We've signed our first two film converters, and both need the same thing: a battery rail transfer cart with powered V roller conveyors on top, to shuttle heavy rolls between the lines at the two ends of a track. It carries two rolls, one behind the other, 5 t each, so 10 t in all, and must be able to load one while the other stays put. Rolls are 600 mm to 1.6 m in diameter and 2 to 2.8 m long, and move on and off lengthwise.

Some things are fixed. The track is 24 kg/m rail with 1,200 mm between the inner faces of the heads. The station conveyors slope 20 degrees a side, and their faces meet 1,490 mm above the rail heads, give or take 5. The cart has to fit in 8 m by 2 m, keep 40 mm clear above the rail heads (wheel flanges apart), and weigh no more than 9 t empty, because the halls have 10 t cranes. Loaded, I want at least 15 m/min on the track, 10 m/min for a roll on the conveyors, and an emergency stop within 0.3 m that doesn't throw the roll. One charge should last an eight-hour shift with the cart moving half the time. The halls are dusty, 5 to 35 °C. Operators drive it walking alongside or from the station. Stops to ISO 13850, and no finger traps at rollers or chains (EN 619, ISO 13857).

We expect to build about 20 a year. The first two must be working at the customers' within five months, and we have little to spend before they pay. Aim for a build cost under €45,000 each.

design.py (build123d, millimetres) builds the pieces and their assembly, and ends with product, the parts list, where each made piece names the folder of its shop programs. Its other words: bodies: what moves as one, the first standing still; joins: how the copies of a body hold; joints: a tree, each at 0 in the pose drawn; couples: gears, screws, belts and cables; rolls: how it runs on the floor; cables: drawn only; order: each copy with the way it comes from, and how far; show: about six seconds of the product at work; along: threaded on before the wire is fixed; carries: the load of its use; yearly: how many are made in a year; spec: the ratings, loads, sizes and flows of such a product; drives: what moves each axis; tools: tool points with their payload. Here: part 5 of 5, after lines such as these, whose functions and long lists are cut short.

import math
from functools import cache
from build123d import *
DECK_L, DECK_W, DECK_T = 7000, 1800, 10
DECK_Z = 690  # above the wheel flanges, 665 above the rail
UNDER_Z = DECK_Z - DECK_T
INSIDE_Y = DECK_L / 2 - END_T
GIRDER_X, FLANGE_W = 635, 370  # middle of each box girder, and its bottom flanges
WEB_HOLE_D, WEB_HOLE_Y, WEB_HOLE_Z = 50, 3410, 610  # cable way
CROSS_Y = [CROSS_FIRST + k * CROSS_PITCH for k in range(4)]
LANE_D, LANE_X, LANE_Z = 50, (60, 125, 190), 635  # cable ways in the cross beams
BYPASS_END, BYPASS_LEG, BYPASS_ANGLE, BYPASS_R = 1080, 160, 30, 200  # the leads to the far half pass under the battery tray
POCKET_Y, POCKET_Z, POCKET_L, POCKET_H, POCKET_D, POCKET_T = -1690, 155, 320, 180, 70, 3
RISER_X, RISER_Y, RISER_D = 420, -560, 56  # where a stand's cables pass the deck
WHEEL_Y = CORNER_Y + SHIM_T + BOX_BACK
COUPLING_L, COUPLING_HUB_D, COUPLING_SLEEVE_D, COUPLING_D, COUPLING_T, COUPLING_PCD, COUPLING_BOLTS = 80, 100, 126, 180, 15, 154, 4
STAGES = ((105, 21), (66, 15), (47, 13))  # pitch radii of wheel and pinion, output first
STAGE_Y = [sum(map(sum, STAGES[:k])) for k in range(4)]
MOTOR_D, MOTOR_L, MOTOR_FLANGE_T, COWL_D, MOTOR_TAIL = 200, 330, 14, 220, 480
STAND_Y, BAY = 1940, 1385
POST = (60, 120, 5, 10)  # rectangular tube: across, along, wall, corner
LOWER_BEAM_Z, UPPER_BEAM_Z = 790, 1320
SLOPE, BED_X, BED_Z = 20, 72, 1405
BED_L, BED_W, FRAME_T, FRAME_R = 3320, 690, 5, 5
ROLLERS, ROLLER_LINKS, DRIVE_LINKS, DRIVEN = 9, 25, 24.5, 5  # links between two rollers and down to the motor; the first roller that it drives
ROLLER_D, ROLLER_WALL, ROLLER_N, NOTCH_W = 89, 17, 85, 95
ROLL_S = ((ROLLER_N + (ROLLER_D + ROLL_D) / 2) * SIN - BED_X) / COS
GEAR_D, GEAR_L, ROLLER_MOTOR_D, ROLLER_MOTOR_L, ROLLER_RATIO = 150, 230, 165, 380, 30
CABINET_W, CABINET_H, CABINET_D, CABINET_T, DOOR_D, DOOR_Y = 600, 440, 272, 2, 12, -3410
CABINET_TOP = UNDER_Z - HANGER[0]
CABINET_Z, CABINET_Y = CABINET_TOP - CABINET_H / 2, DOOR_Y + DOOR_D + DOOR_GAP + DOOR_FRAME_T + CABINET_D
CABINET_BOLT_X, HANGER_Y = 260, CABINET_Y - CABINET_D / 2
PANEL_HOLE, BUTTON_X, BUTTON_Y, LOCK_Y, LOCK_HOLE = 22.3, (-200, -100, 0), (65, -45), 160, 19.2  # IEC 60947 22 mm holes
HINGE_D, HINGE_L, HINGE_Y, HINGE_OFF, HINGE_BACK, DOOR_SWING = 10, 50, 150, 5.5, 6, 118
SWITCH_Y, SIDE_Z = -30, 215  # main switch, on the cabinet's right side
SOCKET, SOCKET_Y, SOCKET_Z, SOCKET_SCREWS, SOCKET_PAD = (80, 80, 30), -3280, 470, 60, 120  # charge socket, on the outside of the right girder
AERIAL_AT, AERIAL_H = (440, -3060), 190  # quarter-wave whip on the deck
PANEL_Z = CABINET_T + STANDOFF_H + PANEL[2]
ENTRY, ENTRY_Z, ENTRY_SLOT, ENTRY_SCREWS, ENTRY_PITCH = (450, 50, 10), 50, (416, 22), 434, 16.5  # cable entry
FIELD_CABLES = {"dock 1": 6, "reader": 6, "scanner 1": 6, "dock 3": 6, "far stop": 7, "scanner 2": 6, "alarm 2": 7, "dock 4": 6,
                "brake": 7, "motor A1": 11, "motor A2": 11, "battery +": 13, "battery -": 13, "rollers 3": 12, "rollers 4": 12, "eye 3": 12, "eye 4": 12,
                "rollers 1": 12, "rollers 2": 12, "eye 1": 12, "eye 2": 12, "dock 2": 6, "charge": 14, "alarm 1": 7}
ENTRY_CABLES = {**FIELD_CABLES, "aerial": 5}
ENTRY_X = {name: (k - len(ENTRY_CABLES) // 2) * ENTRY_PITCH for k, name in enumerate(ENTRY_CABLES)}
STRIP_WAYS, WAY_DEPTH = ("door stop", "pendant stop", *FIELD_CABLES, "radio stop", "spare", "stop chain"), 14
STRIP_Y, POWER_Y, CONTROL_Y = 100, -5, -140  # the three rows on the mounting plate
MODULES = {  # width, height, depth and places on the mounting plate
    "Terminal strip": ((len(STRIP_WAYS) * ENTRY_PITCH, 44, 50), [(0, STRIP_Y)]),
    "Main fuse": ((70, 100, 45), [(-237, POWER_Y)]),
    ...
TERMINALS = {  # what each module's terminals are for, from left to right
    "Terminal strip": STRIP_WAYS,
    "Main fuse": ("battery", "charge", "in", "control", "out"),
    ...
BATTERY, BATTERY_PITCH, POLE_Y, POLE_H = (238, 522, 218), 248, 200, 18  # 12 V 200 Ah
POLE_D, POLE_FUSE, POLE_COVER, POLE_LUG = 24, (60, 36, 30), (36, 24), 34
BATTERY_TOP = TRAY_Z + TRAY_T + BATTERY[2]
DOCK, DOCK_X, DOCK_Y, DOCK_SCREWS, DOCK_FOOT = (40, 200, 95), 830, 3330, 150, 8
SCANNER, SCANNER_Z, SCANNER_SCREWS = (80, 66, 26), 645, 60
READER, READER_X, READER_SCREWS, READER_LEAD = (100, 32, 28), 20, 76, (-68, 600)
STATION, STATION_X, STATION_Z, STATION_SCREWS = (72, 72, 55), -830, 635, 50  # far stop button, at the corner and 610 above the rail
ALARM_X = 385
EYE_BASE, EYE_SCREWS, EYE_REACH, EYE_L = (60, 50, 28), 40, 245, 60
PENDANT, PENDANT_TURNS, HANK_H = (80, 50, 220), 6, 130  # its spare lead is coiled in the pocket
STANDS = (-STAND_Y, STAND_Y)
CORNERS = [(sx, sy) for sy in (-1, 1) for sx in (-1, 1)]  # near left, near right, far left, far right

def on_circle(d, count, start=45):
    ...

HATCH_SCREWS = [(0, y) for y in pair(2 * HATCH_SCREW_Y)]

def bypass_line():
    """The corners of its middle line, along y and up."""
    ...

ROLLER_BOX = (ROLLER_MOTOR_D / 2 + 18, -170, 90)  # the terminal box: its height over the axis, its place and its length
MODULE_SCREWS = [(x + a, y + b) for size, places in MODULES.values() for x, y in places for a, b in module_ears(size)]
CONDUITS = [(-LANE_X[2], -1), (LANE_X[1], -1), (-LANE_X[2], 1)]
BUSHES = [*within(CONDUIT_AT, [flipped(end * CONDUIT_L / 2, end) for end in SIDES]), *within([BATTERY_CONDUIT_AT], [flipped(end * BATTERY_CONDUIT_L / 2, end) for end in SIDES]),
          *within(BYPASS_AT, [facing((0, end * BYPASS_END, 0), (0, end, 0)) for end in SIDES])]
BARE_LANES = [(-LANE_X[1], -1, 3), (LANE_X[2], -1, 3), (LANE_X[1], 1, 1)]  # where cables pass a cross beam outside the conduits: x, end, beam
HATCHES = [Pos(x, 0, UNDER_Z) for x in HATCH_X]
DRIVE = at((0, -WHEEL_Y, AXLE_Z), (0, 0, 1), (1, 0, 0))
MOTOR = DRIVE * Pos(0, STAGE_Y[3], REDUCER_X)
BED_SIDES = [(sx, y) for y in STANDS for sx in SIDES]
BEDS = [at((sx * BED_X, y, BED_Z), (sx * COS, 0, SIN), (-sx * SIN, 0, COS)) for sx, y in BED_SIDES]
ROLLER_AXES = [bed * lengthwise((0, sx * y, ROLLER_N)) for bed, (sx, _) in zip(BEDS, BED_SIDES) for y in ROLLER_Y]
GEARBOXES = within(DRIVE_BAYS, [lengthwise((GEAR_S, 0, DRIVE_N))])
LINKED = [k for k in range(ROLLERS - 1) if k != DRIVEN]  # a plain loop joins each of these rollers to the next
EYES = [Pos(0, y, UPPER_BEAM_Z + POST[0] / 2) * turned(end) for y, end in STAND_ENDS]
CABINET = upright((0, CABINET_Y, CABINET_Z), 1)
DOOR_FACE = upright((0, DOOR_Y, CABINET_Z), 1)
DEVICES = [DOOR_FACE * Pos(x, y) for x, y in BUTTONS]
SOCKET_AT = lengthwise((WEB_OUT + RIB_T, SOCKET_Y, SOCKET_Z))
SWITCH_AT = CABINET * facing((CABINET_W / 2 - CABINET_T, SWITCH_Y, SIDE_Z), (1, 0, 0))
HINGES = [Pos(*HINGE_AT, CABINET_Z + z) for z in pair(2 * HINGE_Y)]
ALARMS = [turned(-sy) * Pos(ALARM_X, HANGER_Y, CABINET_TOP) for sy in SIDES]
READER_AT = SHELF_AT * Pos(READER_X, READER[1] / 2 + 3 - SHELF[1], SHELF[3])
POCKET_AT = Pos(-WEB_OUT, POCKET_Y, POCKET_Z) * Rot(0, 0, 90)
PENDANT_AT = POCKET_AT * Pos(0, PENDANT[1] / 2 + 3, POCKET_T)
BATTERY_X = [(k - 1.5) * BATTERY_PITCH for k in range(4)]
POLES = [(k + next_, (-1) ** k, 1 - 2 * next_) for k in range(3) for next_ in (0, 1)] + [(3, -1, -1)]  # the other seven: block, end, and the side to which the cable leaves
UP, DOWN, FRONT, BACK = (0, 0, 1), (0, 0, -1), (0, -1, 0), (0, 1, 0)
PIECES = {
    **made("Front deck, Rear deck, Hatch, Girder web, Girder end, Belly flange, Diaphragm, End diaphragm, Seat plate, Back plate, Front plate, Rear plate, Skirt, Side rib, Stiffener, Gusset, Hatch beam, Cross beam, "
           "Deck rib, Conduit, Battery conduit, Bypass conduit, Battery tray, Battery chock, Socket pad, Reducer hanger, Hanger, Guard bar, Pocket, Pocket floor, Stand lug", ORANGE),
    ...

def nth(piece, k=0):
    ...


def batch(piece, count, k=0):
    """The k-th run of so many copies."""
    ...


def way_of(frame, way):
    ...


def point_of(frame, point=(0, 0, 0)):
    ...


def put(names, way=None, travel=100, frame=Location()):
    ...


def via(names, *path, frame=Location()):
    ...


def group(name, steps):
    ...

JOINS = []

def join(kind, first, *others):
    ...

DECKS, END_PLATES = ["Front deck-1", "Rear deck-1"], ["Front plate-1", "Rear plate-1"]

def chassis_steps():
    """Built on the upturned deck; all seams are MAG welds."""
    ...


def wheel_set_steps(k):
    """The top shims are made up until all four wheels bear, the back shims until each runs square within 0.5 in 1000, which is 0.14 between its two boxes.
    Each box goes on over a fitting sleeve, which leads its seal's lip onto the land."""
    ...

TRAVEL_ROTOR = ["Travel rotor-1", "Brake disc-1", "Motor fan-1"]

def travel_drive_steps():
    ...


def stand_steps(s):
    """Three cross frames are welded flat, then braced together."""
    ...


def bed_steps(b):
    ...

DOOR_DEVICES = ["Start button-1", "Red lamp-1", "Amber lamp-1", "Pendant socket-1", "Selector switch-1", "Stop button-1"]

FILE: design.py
def cable_way_steps():
    """Grommets and bushes go in before the cables are pulled."""
    holders = {"Deck": DECKS, "Web": batch("Girder end", 8), "Beam": ["Cross beam-3", "Cross beam-3", "Cross beam-4"], "Rib": ["Deck rib-9", "Deck rib-15"], "Reader": END_PLATES[:1]}
    for name, plates in holders.items():
        for k, plate in enumerate(plates):
            join("snap", plate, nth(f"{name} grommet", k))
    for k, tube in enumerate([*batch("Conduit", len(CONDUITS)), "Battery conduit-1", *batch("Bypass conduit", 2)]):
        join("press", tube, *batch("Conduit bush", 2, k))
    bushes = batch("Conduit bush", len(BUSHES))
    return [put(batch("Deck grommet", 2), UP, 30), put(batch("Web grommet", 8) + batch("Rib grommet", 2), (1, 0, 0), 30), put([*batch("Beam grommet", len(BARE_LANES)), "Reader grommet-1"], FRONT, 30),
            put(bushes[::2], FRONT, 30), put(bushes[1::2], BACK, 30)]


def electric_steps():
    modules = [nth(name, k) for name, (_, places) in MODULES.items() for k in range(len(places))]
    join("weld", "Cabinet-1", "Lock catch-1", "Door frame-1", *batch("Standoff", 4), *batch("Hinge pin half", 2))
    join("weld", "Door-1", "Door liner-1", *batch("Hinge socket half", 2))
    join("glue", "Door-1", "Door seal-1")
    for k in range(2):
        join("press", nth("Hinge pin half", k), nth("Hinge pin", k))
    for k in range(len(HATCHES)):
        join("weld", nth("Hatch", k), nth("Hatch grip", k))
    for k, (block, _, _) in enumerate(POLES):
        join("clamp", nth("Pole clamp", k), nth("Battery", block))
    join("rests", "Pocket floor-1", "Pendant-1")
    join("rests", "Battery tray-1", *batch("Battery", 4))  # between the chocks, and pressed down by the bars
    join("clamp", "Pole fuse-1", "Battery-1")
    return [group("cabinet", [put("Cabinet-1"), put(["Lock catch-1", *batch("Standoff", 4)], FRONT, 300), put("Door frame-1", FRONT, 30), put(batch("Hinge pin half", 2), (1, 0, 0), 30),
                              put("Cable entry-1", UP, 30), via(batch("Entry screw", 2), (0, 0, -40), (0, -300, 0))]),
            put("@cabinet", DOWN, 500), via(batch("Cabinet bolt", 4), (0, 0, -40), (0, -300, 0)),
            group("controls", [put("Mounting plate-1"), put(modules, FRONT), put(batch("Module screw", len(MODULE_SCREWS)), FRONT)]),
            put("@controls", FRONT, 500), put(batch("Plate screw", 4), FRONT, 400),
            put("Charge socket-1", (1, 0, 0), 150), put(batch("Socket screw", 2), (1, 0, 0), 150), put("Aerial-1", UP, 30),
            via("Main switch-1", (-40, 0, 0), (0, -300, 0)), put("Panel nut-7", (1, 0, 0), 30), put("Main switch key-1", (1, 0, 0), 30),
            group("door", [put("Door-1"), put("Door liner-1", BACK, 30), put(batch("Hinge socket half", 2), (1, 0, 0), 30), put("Door seal-1", BACK, 30), put(DOOR_DEVICES, FRONT, 60), put(batch("Panel nut", 6), BACK, 60),
                           put(["Lock barrel-1", "Lock plug-1"], FRONT, 60), put("Lock nut-1", BACK, 60), put("Lock cam-1", BACK, 20)]),
            via("@door", (12, 0, 0), (0, 0, -10), (0, -300, 0)), put(batch("Hinge pin", 2), UP, 50),
            put(batch("Battery", 4), UP, 400), put(batch("Battery rod", 4), UP, 350), put(batch("Battery bar", 2), UP), *[put(batch(piece, 4), UP, 60) for piece in ("Battery washer", "Battery nut")],
            put(["Pole fuse-1", *batch("Pole clamp", len(POLES))], UP),
            *[step for k in range(len(HATCHES)) for step in (group(f"hatch {k + 1}", [put(nth("Hatch", k)), put(nth("Hatch grip", k), DOWN, 30)]), put(f"@hatch {k + 1}", UP, 50))],
            put(batch("Hatch screw", len(HATCHES) * len(HATCH_SCREWS)), UP, 30),
            *[put([nth("Docking sensor", k), nth("Docking sensor window", k)], UP) for k in range(4)], put(batch("Docking sensor screw", 8), UP, 120),
            put(["Obstacle sensor-1", "Reader shelf-1"], FRONT), put(batch("Sensor screw", 2) + batch("Shelf screw", 2), FRONT, 50), put("Station reader-1", FRONT), put(batch("Reader screw", 2), UP, 40),
            put("Obstacle sensor-2", BACK), put(["Stop station-1", "Stop station head-1"], BACK), put(batch("Sensor screw", 6)[2:], BACK, 70),
            *[put([nth("Alarm", k), nth("Alarm lens", k)], DOWN, 300) for k in range(2)], put(batch("Alarm bolt", 4), DOWN, 25), via(["Pendant-1", "Pendant stop-1"], (0, 0, POCKET_H - POCKET_T + 1), (-150, 0, 0))]


ORDER = [*chassis_steps(), *cable_way_steps(), *[step for k in range(4) for step in wheel_set_steps(k)], *travel_drive_steps(), *electric_steps(),
         *[step for s in range(2) for step in stand_steps(s)], *[step for b in range(4) for step in bed_steps(b)]]


# ================================================================ what moves
def wheel_body(k):
    return [nth("Wheel", k), nth("Wheel key", k), *batch("Axle bearing inner ring", 2, k), *batch("Circlip", 2, k)]


BODIES = {
    "frame": DECKS,
    "drive axle": [*wheel_body(0), *wheel_body(1), *batch("Drive axle", 2), "Cross shaft-1", "Reducer key-1", "Reducer output-1", *batch("Coupling key", 4),
                   *batch("Coupling outer half", 2), *batch("Coupling inner half", 2), *batch("Coupling bolt", 2 * COUPLING_BOLTS), *batch("Coupling washer", 2 * COUPLING_BOLTS)],
    "left idle wheel": [*wheel_body(2), "Idle axle-1"], "right idle wheel": [*wheel_body(3), "Idle axle-2"],
    "slow shaft": ["Reducer slow shaft-1"], "fast shaft": ["Reducer fast shaft-1"], "travel rotor": TRAVEL_ROTOR,
    "door": ["Door-1", "Door liner-1", "Door seal-1", *batch("Hinge socket half", 2), *DOOR_DEVICES, *batch("Panel nut", 6), "Lock barrel-1", "Lock nut-1"], "lock": ["Lock plug-1", "Lock cam-1"],
}


def hinge(name, frame):
    return {"name": name, "type": "hinge", "on": "frame", "moves": name, "at": point_of(frame), "axis": way_of(frame, UP)}


TRAVEL_TRAIN = [("drive axle", "Reducer output-1"), ("slow shaft", "Reducer slow shaft-1"), ("fast shaft", "Reducer fast shaft-1"), ("travel rotor", "Travel rotor-1")]
JOINTS = [*[hinge(name, DRIVE * Pos(0, y, 0)) for (name, _), y in zip(TRAVEL_TRAIN, STAGE_Y)],
          *[hinge(name, Pos(0, 2 * WHEEL_Y, 0) * DRIVE * Pos(0, 0, sx * GIRDER_X)) for name, sx in (("left idle wheel", -1), ("right idle wheel", 1))],
          {**hinge("door", HINGES[0]), "range": [0, DOOR_SWING], "after": {"lock": 90}, "holds_by": "hand"},
          {**hinge("lock", DOOR_FACE * Pos(0, LOCK_Y)), "on": "door", "range": [0, 90], "holds_by": ["Lock barrel-1", "Lock plug-1"]}]
COUPLES = [{"follows": fast, "drive": slow, "ratio": -wheel / pinion, "between": [fast_copy, slow_copy], "unit": True}
           for (slow, slow_copy), (fast, fast_copy), (wheel, pinion) in zip(TRAVEL_TRAIN, TRAVEL_TRAIN[1:], STAGES)]
# Travel: 14.5 N m x 79.5 x 0.9 = 1030 N m at 18.2 rpm, or 20 m/min. Rollers: 3.6 N m x 30 x 0.92 = 100 N m at 48 rpm, or 13.5 m/min.
# The travel brake's 7.3 kN and 1.2 kN of rolling resistance stop 17.9 t, and 6 t for the rotor, at 0.36 m/s2: in 0.19 m, with 0.1 s for relay and brake.
# A 5 t roll then pushes with 1.8 kN, and its two roller brakes hold 6.7 kN. The V takes rolls 520 to 1800 across.
DRIVES = [{"joint": "drive axle", "by": ["Travel stator-1", "Travel rotor-1"], "rated": 1030, "peak": 2060, "speed": 109, "brake": True}]
for b in range(len(BEDS)):
    output, rotor, rollers = f"roller drive {b + 1}", f"roller rotor {b + 1}", [f"roller {b + 1}.{k + 1}" for k in range(ROLLERS)]
    heads = batch("Sprocket head", ROLLERS, b)
    BODIES[output] = [nth(piece, b) for piece in ("Roller gearbox output", "Motor sprocket", "Sprocket key", "Set screw")]
    BODIES[rotor] = [nth("Roller rotor", b)]
    JOINTS += [hinge(output, GEARBOXES[b]), hinge(rotor, GEARBOXES[b] * Pos(0, 0, -GEAR_L))]
    DRIVES.append({"joint": output, "by": [nth("Roller stator", b), nth("Roller rotor", b)], "rated": 100, "peak": 200, "speed": 290, "brake": True})
    COUPLES.append({"follows": rotor, "drive": output, "ratio": ROLLER_RATIO, "between": [nth("Roller rotor", b), nth("Roller gearbox output", b)], "unit": True})
    for k, name in enumerate(rollers):
        r = b * ROLLERS + k
        BODIES[name] = [nth("Roller tube", r), heads[k], nth("Roller bearing outer ring", r), nth("Sprocket bearing outer ring", r)]
        JOINTS.append(hinge(name, ROLLER_AXES[r] * Pos(0, 0, BED_W / 2)))
    COUPLES += [{"follows": rollers[k], "drive": output, "between": [heads[k], nth("Motor sprocket", b)], "belt": nth("Drive chain", b)} for k in (DRIVEN, DRIVEN + 1)]
    for k in sorted(LINKED, key=lambda k: abs(k - DRIVEN)):
        follower, driver = (k, k + 1) if k < DRIVEN else (k + 1, k)
        COUPLES.append({"follows": rollers[follower], "drive": rollers[driver], "between": [heads[follower], heads[driver]], "belt": batch("Link chain", len(LINKED), b)[LINKED.index(k)]})


# ================================================================ wiring
def cable(d, points, finish="black rubber", door=()):
    """Straight runs between the points, with bends of four diameters; door: the points that swing with it."""
    points = [Vector(*p) for p in points]
    ways = [(b - a).normalized() for a, b in zip(points, points[1:])]
    through = [(0, points[0], ways[0])]
    for k in range(1, len(points) - 1):
        reach = min(4 * d * math.tan(math.radians(ways[k - 1].get_angle(ways[k])) / 2) + 2, *[0.49 * (points[k] - points[j]).length for j in (k - 1, k + 1)])
        through += [(k, points[k] - ways[k - 1] * reach, ways[k - 1]), (k, points[k] + ways[k] * reach, ways[k])]
    through.append((len(points) - 1, points[-1], ways[-1]))
    return {"d": d, "finish": finish, "through": [["door" if k in door else "frame", [round(v, 1) for v in p], [round(v, 3) for v in w]] for k, p, w in through]}


def lead(name, z, *points, **look):
    """From its way of the strip straight up through the cable entry to the height z, and on."""
    x, y = ENTRY_X[name], CABINET_Y - ENTRY_Z
    (_, high, _), _ = MODULES["Terminal strip"]
    return cable(ENTRY_CABLES[name], [(x, y, CABINET_Z + STRIP_Y + high / 2 - WAY_DEPTH), (x, y, z), *points], **look)


def bypass_way():
    """Two corners for each bend of a bypass conduit, close to its middle line."""
    line, turn = [Vector(*p) for p in bypass_line()], math.radians(BYPASS_ANGLE)
    reach = BYPASS_R * (math.tan(turn / 2) - math.tan(turn / 4))
    return [b + (end - b).normalized() * reach for a, b, c in zip(line, line[1:], line[2:]) for end in (a, c)]


def lane(name, x, spot, to, *points, **look):
    """A lead that runs through the cross beams' holes at x, as far as to; on its way to the far half it dips under the battery."""
    x, z = x + spot[0], LANE_Z + spot[1]
    return lead(name, z, (x, -CROSS_Y[-1] - 110, z), *[(x, p.X, z + p.Y) for p in bypass_way() if to > 0], (x, to, z), *points, **look)


def to_dock(k):
    sx, sy = CORNERS[k]
    return [(sx * DOCK_X, sy * WEB_HOLE_Y, WEB_HOLE_Z), (sx * DOCK_X, sy * DOCK_Y, WEB_HOLE_Z), (sx * DOCK_X, sy * DOCK_Y, DECK_Z)]


def stand_cables(s):
    y, out, foot = STANDS[s], [], UPPER_BEAM_Z + POST[0] / 2 + EYE_BASE[2] / 2
    for k, (a, b) in enumerate(on_circle(20, 4)):
        name, hole = f"{'rollers' if k < 2 else 'eye'} {2 * s + k % 2 + 1}", (RISER_X - b, y + RISER_Y - a)
        shift, apex = Vector(1, 1, 1) * (9 * k - 14), (-21, 21, -7, 7)[k]
        climb = [Vector(*p) + shift for p in ((520, y - 300, DECK_Z + 30), (585, y - 120, DECK_Z + 30), (585, y - 120, UPPER_BEAM_Z + 15), (130, y - 160, UPPER_BEAM_Z - 5))]
        over = [(apex, y - 150, foot + 14), (apex, y + 200, foot + 14)]
        if k < 2:
            box = GEARBOXES[2 * s + k] * Pos(0, ROLLER_BOX[0], ROLLER_BOX[1] + -ROLLER_BOX[2] / 2 - GEAR_L)
            end = [*over, point_of(box, (0, 0, -110)), point_of(box)]
        else:
            way = 2 * k - 5
            end = [*(over if way > 0 else [(apex, y - 330, foot + 14)]), (0, y + way * (BAY - 200), foot), (0, y + way * (BAY - EYE_BASE[1] / 2), foot)]
            eye = EYES[2 * s + k - 2]
            out.append(cable(7, [point_of(eye, p) for p in ((0, EYE_REACH, EYE_BASE[2] / 2 - EYE_L / 2), (0, EYE_REACH, -60), (0, EYE_REACH - 70, -105), (0, EYE_REACH - 130, -50), (0, EYE_REACH - 165, 6))]))
        out.append(lane(name, LANE_X[2 - s], (a, b), hole[1], (*hole, LANE_Z + b), (*hole, DECK_Z + 110), *climb, *end, finish="black rubber" if k < 2 else "zinc steel"))
    return out


def terminal(name, way, k=0, out=0):
    """A terminal of the k-th module of that name, or the point so far out in front of it."""
    ((w, h, d), places), ways = MODULES[name], TERMINALS[name]
    return point_of(CABINET, (places[k][0] + w * ((ways.index(way) + 0.5) / len(ways) - 0.5), places[k][1] - h / 2 + 6, out or PANEL_Z + d - 4))


def wire(d, a, b, finish="black rubber"):
    """From one module's terminal to another's; power runs in front of signals."""
    out = 180 if d > 8 else 155
    return cable(d, [terminal(*a), terminal(*a, out=out), terminal(*b, out=out), terminal(*b)], finish)


def side_wire(d, start, device, stud, finish):
    """From a terminal to a device in the cabinet's side."""
    return cable(d, [terminal(*start), terminal(*start, out=SIDE_Z), point_of(device * Pos(0, 0, -60), stud), point_of(device, stud)], finish)


def door_wire(k, start):
    """To the k-th device on the door, with a loop at the hinge."""
    stem, z = point_of(DEVICES[k], (0, 0, -45)), CABINET_Z - 60 + 8 * k
    return cable(5, [terminal(*start), terminal(*start, out=160), (230, CABINET_Y - 170, z - 60), (270, DOOR_Y + 60, z - 110), (200, DOOR_Y + 45, z), (stem[0] + 60, stem[1] + 45, stem[2] - 25), (stem[0], stem[1] + 45, stem[2]), stem],
                 door=range(4, 8))


# Rails: both float free of the frame, and the 30 A charger stands beside the track.
#   48 V: four 12 V 200 Ah blocks in series, 120 A peak, on 35 mm2: 150 A fuse on the pole, main switch, 125 A fuse, two main contactors in series.
#     The 63 A charge socket joins ahead of the switch, through 40 A and "charge", 10 mm2, so the cart charges with its key out.
#   24 V: the converter, 4 A for 78 W of loads, through the 6 A fuse; it feeds PLC, safety relay, radio, sensors, lamps, alarms and the coils.
#     Laminated copper bars, 20 x 3, link the fuse, the contactors and the traction controller. Every return ends on the strip's way "battery -".
# Loads and their cables
#   Travel motor, 56 A, 112 A peak: traction controller, "motor A1" and "motor A2", 25 mm2. Its brake, 30 W: the controller's brake output, the brake relay, "brake".
#   Roller motors, 14 A, 28 A peak each: a 25 A fuse and a driver each, "rollers 1" to "rollers 4", 3 x 2.5 mm2 with five Hall and two brake cores; the brake relay lies in these too.
#     The PLC never runs them during travel.
#   PLC inputs: docking sensors "dock 1" to "dock 4", obstacle sensors "scanner 1" and "scanner 2", "reader", selector, six keys each from pendant and radio,
#     and the safety relay's state. The radio's "aerial" stands on the deck.
#   PLC outputs: three lamps, "alarm 1" and "alarm 2", the set values of controller and drivers, and a volt-free contact, "delay in" to "delay out", in the second contactor's coil lead.
# Stop circuit, ISO 13850
#   Two channels run in series through the stop buttons on the door, at the far end ("far stop") and on the pendant, the radio's stop contacts (its transmitter's button, or a lost link;
#   the selector bridges them at "pendant") and the charge socket's contacts, to the safety relay. When either opens, it drops both contactors, the brake relay and the enable of all five drives:
#   the brakes close even while the motors generate, and the PLC clears every set value and job.
#   Releasing a button, or pulling the charger's plug, starts nothing. The relay closes again only when the green start button is pressed and let go, and only if the mirror contacts of both
#   contactors and the brake relay have dropped. It then closes the first contactor only, and the 22 ohm across the second charge the drives' 15 mF with 2.3 A at most.
#   After 2 s, six time constants, the PLC's contact passes the relay's feed on to the second coil; so the relay drops this one too, whatever the PLC does. A drive then waits for a key to be pressed anew.
# The sealed cabinet's 1.1 m2 of sheet sheds the modules' 145 W at 22 K. A lead with several cores is drawn as one, and so is its row of terminals
FAR, FAR_SPOTS, POLE_Z = CROSS_Y[-1] + 150, on_circle(24, 5), BATTERY_TOP + POLE_COVER[1] / 2
MOTOR_BOX = point_of(MOTOR, (MOTOR_D / 2 + 50, 0, -130))
PENDANT_TOP, PLUG = point_of(PENDANT_AT, (0, 0, PENDANT[2])), point_of(DEVICES[3], (0, 0, 30))
HANK = [point_of(POCKET_AT, (x, POCKET_D - 12 - 9 * (turn + k / 4), z)) for turn in range(PENDANT_TURNS) for k, (x, z) in enumerate(((-45, 10), (-148, 10), (-148, HANK_H), (-45, HANK_H)))][:-3]
STRIP, FUSE, CONTACTOR, CONTROLLER, SAFETY, BRAKES = "Terminal strip", "Main fuse", "Main contactor", "Traction controller", "Safety relay", "Brake relay"
RED, GREY, BLUE = "red rubber", "grey rubber", "blue rubber"
AERIAL_X, AERIAL_Y, AERIAL_Z, CHARGE_Z = ENTRY_X["aerial"], CABINET_Y - ENTRY_Z, CABINET_TOP - 50, WEB_HOLE_Z - 12
BAR = 3
SIGNALS = [name for name in FIELD_CABLES if name.split()[0] in ("dock", "reader", "scanner", "eye", "alarm")]
STOP_CHAIN = ("pendant stop", "far stop", "charge", "radio stop")  # the strip's own bridges join "door stop" to the first, and the last to "stop chain"
CABLES = [
    *[lane(name, -LANE_X[0], (9 * sx, 0), -POLE_Y, (x - sx * 78, -POLE_Y, LANE_Z), (x, -POLE_Y, POLE_Z), finish=finish)
      for name, sx, x, finish in (("battery +", -1, BATTERY_X[0] + POLE_D / 2 + 2 + POLE_FUSE[0], "red rubber"), ("battery -", 1, BATTERY_X[3] - POLE_LUG, "black rubber"))],
    *[cable(13, [(BATTERY_X[k] + POLE_LUG, POLE_Y * (-1) ** k, POLE_Z), (BATTERY_X[k + 1] - POLE_LUG, POLE_Y * (-1) ** k, POLE_Z)]) for k in range(3)],
    *[lane(name, -LANE_X[1], spot, MOTOR_BOX[1] - 160, (MOTOR_BOX[0] + x, MOTOR_BOX[1], 520), (MOTOR_BOX[0] + x, *MOTOR_BOX[1:]))
      for name, spot, x in zip(("brake", "motor A1", "motor A2"), on_circle(20, 3, 180), (-25, 0, 25))],
    *stand_cables(0), *stand_cables(1),
    *[lead(f"dock {k + 1}", WEB_HOLE_Z, (ENTRY_X[f"dock {k + 1}"], -WEB_HOLE_Y, WEB_HOLE_Z), *to_dock(k)) for k in (0, 1)],
    *[lane(f"dock {k + 1}", -LANE_X[2], FAR_SPOTS[k], FAR, (CORNERS[k][0] * 200, WEB_HOLE_Y - 100, WEB_HOLE_Z), (CORNERS[k][0] * 200, WEB_HOLE_Y, WEB_HOLE_Z), *to_dock(k)) for k in (2, 3)],
    lead("scanner 1", SCANNER_Z, (0, -INSIDE_Y + 80, SCANNER_Z), (0, -DECK_L / 2, SCANNER_Z)),
    lane("scanner 2", -LANE_X[2], FAR_SPOTS[0], FAR, (0, INSIDE_Y - 80, SCANNER_Z), (0, DECK_L / 2, SCANNER_Z)),
    lead("reader", READER_LEAD[1], (READER_LEAD[0], -INSIDE_Y + 80, READER_LEAD[1]), (READER_LEAD[0], -DECK_L / 2 - 28, READER_LEAD[1]), point_of(READER_AT, (READER[0] / 2, 0, 12))),
    lead("alarm 1", WEB_HOLE_Z, (ENTRY_X["alarm 1"], CABINET_Y + 30, WEB_HOLE_Z), (ALARM_X - 30, CABINET_Y + 30, CABINET_TOP - 25), point_of(ALARMS[0], (-30, 40, -25))),
    lane("alarm 2", -LANE_X[2], FAR_SPOTS[1], FAR, (80 - ALARM_X + 60, -HANGER_Y, CABINET_TOP - 25), point_of(ALARMS[1], (-50, 0, -25))),
    lane("far stop", -LANE_X[2], FAR_SPOTS[4], FAR, (-300, 3150, 380), (-450, 3350, 210), (-600, 3440, 170), (-690, DECK_L / 2 + 28, 250), (STATION_X, DECK_L / 2 + 28, 520),
         (STATION_X, DECK_L / 2 + 28, STATION_Z - STATION[1] / 2)),
    lead("charge", CHARGE_Z, (ENTRY_X["charge"], -WEB_HOLE_Y, CHARGE_Z), (820, -WEB_HOLE_Y, CHARGE_Z), (820, -WEB_HOLE_Y, SOCKET_Z), point_of(SOCKET_AT, (-SOCKET[0] / 2, 0, SOCKET[2] / 2))),
    cable(ENTRY_CABLES["aerial"], [terminal("Radio receiver", "aerial"), terminal("Radio receiver", "aerial", out=140), (AERIAL_X, CABINET_Y - 140, AERIAL_Z), (AERIAL_X, AERIAL_Y, AERIAL_Z),
                                   (AERIAL_X, AERIAL_Y, LANE_Z + 20), (AERIAL_X + 30, AERIAL_AT[1], LANE_Z + 20), (*AERIAL_AT, LANE_Z), (*AERIAL_AT, UNDER_Z - 4)]),
    # The pendant's lead is unplugged before the door is opened.
    cable(8, [PLUG, (PLUG[0], PLUG[1] - 35, PLUG[2] - 10), (PLUG[0], PLUG[1] - 45, 160), (-325, -3460, 135), (-430, -3430, 215), (-420, -WEB_HOLE_Y, 400), (-420, -WEB_HOLE_Y, WEB_HOLE_Z - 12), (-868, -WEB_HOLE_Y, WEB_HOLE_Z - 12),
              (-868, HANK[0][1] - 110, WEB_HOLE_Z), (*HANK[0][:2], WEB_HOLE_Z), *HANK[:-1], (*HANK[-1][:2], PENDANT_TOP[2] + 45), (*PENDANT_TOP[:2], PENDANT_TOP[2] + 45), PENDANT_TOP], door=(0, 1)),
    side_wire(13, (STRIP, "battery +"), SWITCH_AT, (0, -14, -56), RED), side_wire(13, (FUSE, "in"), SWITCH_AT, (0, 14, -56), RED),
    wire(7, (STRIP, "battery +"), (FUSE, "battery"), RED), wire(7, (FUSE, "charge"), (STRIP, "charge"), RED), wire(7, (STRIP, "charge"), (STRIP, "battery -")),
    wire(BAR, (FUSE, "out"), (CONTACTOR, "in"), RED), wire(BAR, (CONTACTOR, "out"), (CONTACTOR, "in", 1), RED), wire(BAR, (CONTACTOR, "out", 1), (CONTROLLER, "+"), RED), wire(13, (CONTROLLER, "-"), (STRIP, "battery -")),
    *[wire(4, (CONTACTOR, way, 1), ("Precharge resistor", way), RED) for way in ("in", "out")],
    *[wire(11, (CONTROLLER, way), (STRIP, f"motor {way}")) for way in ("A1", "A2")],
    wire(7, (CONTROLLER, "brake"), (BRAKES, "travel in")), wire(7, (BRAKES, "travel out"), (STRIP, "brake")), *[wire(4, (BRAKES, "rollers"), (STRIP, f"rollers {k + 1}")) for k in range(4)],
    wire(13, (CONTACTOR, "out", 1), ("Branch fuses", "+"), RED), wire(13, ("Branch fuses", "-"), (STRIP, "battery -")),
    *[wire(d, (source, f"rollers {k + 1}"), ("Roller driver", way, k), finish)
      for k in range(4) for d, source, way, finish in ((9, "Branch fuses", "supply", RED), (5, "PLC", "signals", GREY), (12, STRIP, "motor", "black rubber"))],
    wire(4, (FUSE, "control"), ("Converter", "+"), RED), wire(4, ("Converter", "-"), (STRIP, "battery -")), wire(6, ("Converter", "24 V"), ("PLC", "24 V"), BLUE),
    wire(6, ("Radio receiver", "signals"), ("PLC", "radio"), GREY), wire(6, ("PLC", "controller"), (CONTROLLER, "signals"), GREY), *[wire(4, ("PLC", "field"), (STRIP, way), GREY) for way in SIGNALS],
    wire(6, ("PLC", "safety"), (SAFETY, "PLC"), BLUE), wire(6, (STRIP, "stop chain"), (SAFETY, "stop chain"), BLUE), wire(6, ("Radio receiver", "stop"), (STRIP, "radio stop"), BLUE),
    *[wire(4, (STRIP, a), (STRIP, b), BLUE) for a, b in zip(STOP_CHAIN, STOP_CHAIN[1:])],
    wire(4, (SAFETY, "coils"), (CONTACTOR, "coil"), BLUE), wire(4, (SAFETY, "coils"), ("PLC", "delay in"), BLUE), wire(4, ("PLC", "delay out"), (CONTACTOR, "coil", 1), BLUE),
    *[wire(4, (SAFETY, "feedback"), (CONTACTOR, "mirror", k), BLUE) for k in range(2)], wire(5, (SAFETY, "coils"), (BRAKES, "coil"), BLUE),
    *[wire(4, (SAFETY, "enable"), to, BLUE) for to in [(CONTROLLER, "enable"), *[("Roller driver", "enable", k) for k in range(4)]]],
    *[door_wire(k, ("PLC", way)) for k, way in enumerate(("green", "red", "amber", "pendant", "selector"))],
    door_wire(0, (SAFETY, "reset")), door_wire(3, (STRIP, "pendant stop")), door_wire(4, (STRIP, "radio stop")), door_wire(5, (STRIP, "door stop")),
]

FEED = {f"roller drive {b + 1}": -540 * sx for b, (sx, _) in enumerate(BED_SIDES)}
product = {
    "name": "Battery rail transfer cart with two V roller conveyors",
    "yearly": 20,
    "pieces": PIECES,
    "bodies": BODIES,
    "joins": JOINS,
    "joints": JOINTS,
    "couples": COUPLES,
    "drives": DRIVES,
    "rolls": {"along": [0, 1, 0], "wheels": [["drive axle", "Wheel-1"], ["drive axle", "Wheel-2"], ["left idle wheel", "Wheel-3"], ["right idle wheel", "Wheel-4"]], "driven_by": "drive axle"},
    "tools": [{"on": nth("Inner frame", 2 * s), "at": [0, y, BED_Z + 130], "payload_kg": 5000} for s, y in enumerate(STANDS)],
    "carries": [{"on": batch("Roller tube", 2 * ROLLERS, s), "newtons": 49000} for s in range(2)],
    "cables": CABLES,
    "order": ORDER,
    "show": [{"move": {"drive axle": 240}, "seconds": 2.2, "steady": True}, {"move": FEED, "seconds": 2, "steady": True}, {"move": {"drive axle": 0}, "seconds": 2.2, "steady": True}],
    "spec": {"size": [2 * STAND_Y + BED_L, DECK_W, None], "grams": 8000000, "volts": 48,
             "loads": [{"on": nth("Roller tube", r), "newtons": newtons, "way": way_of(BEDS[0], DOWN), "at": point_of(ROLLER_AXES[r], (0, ROLLER_D / 2, ROLL_S))} for r, newtons in ((0, 26000), (2, 13000))]},
}
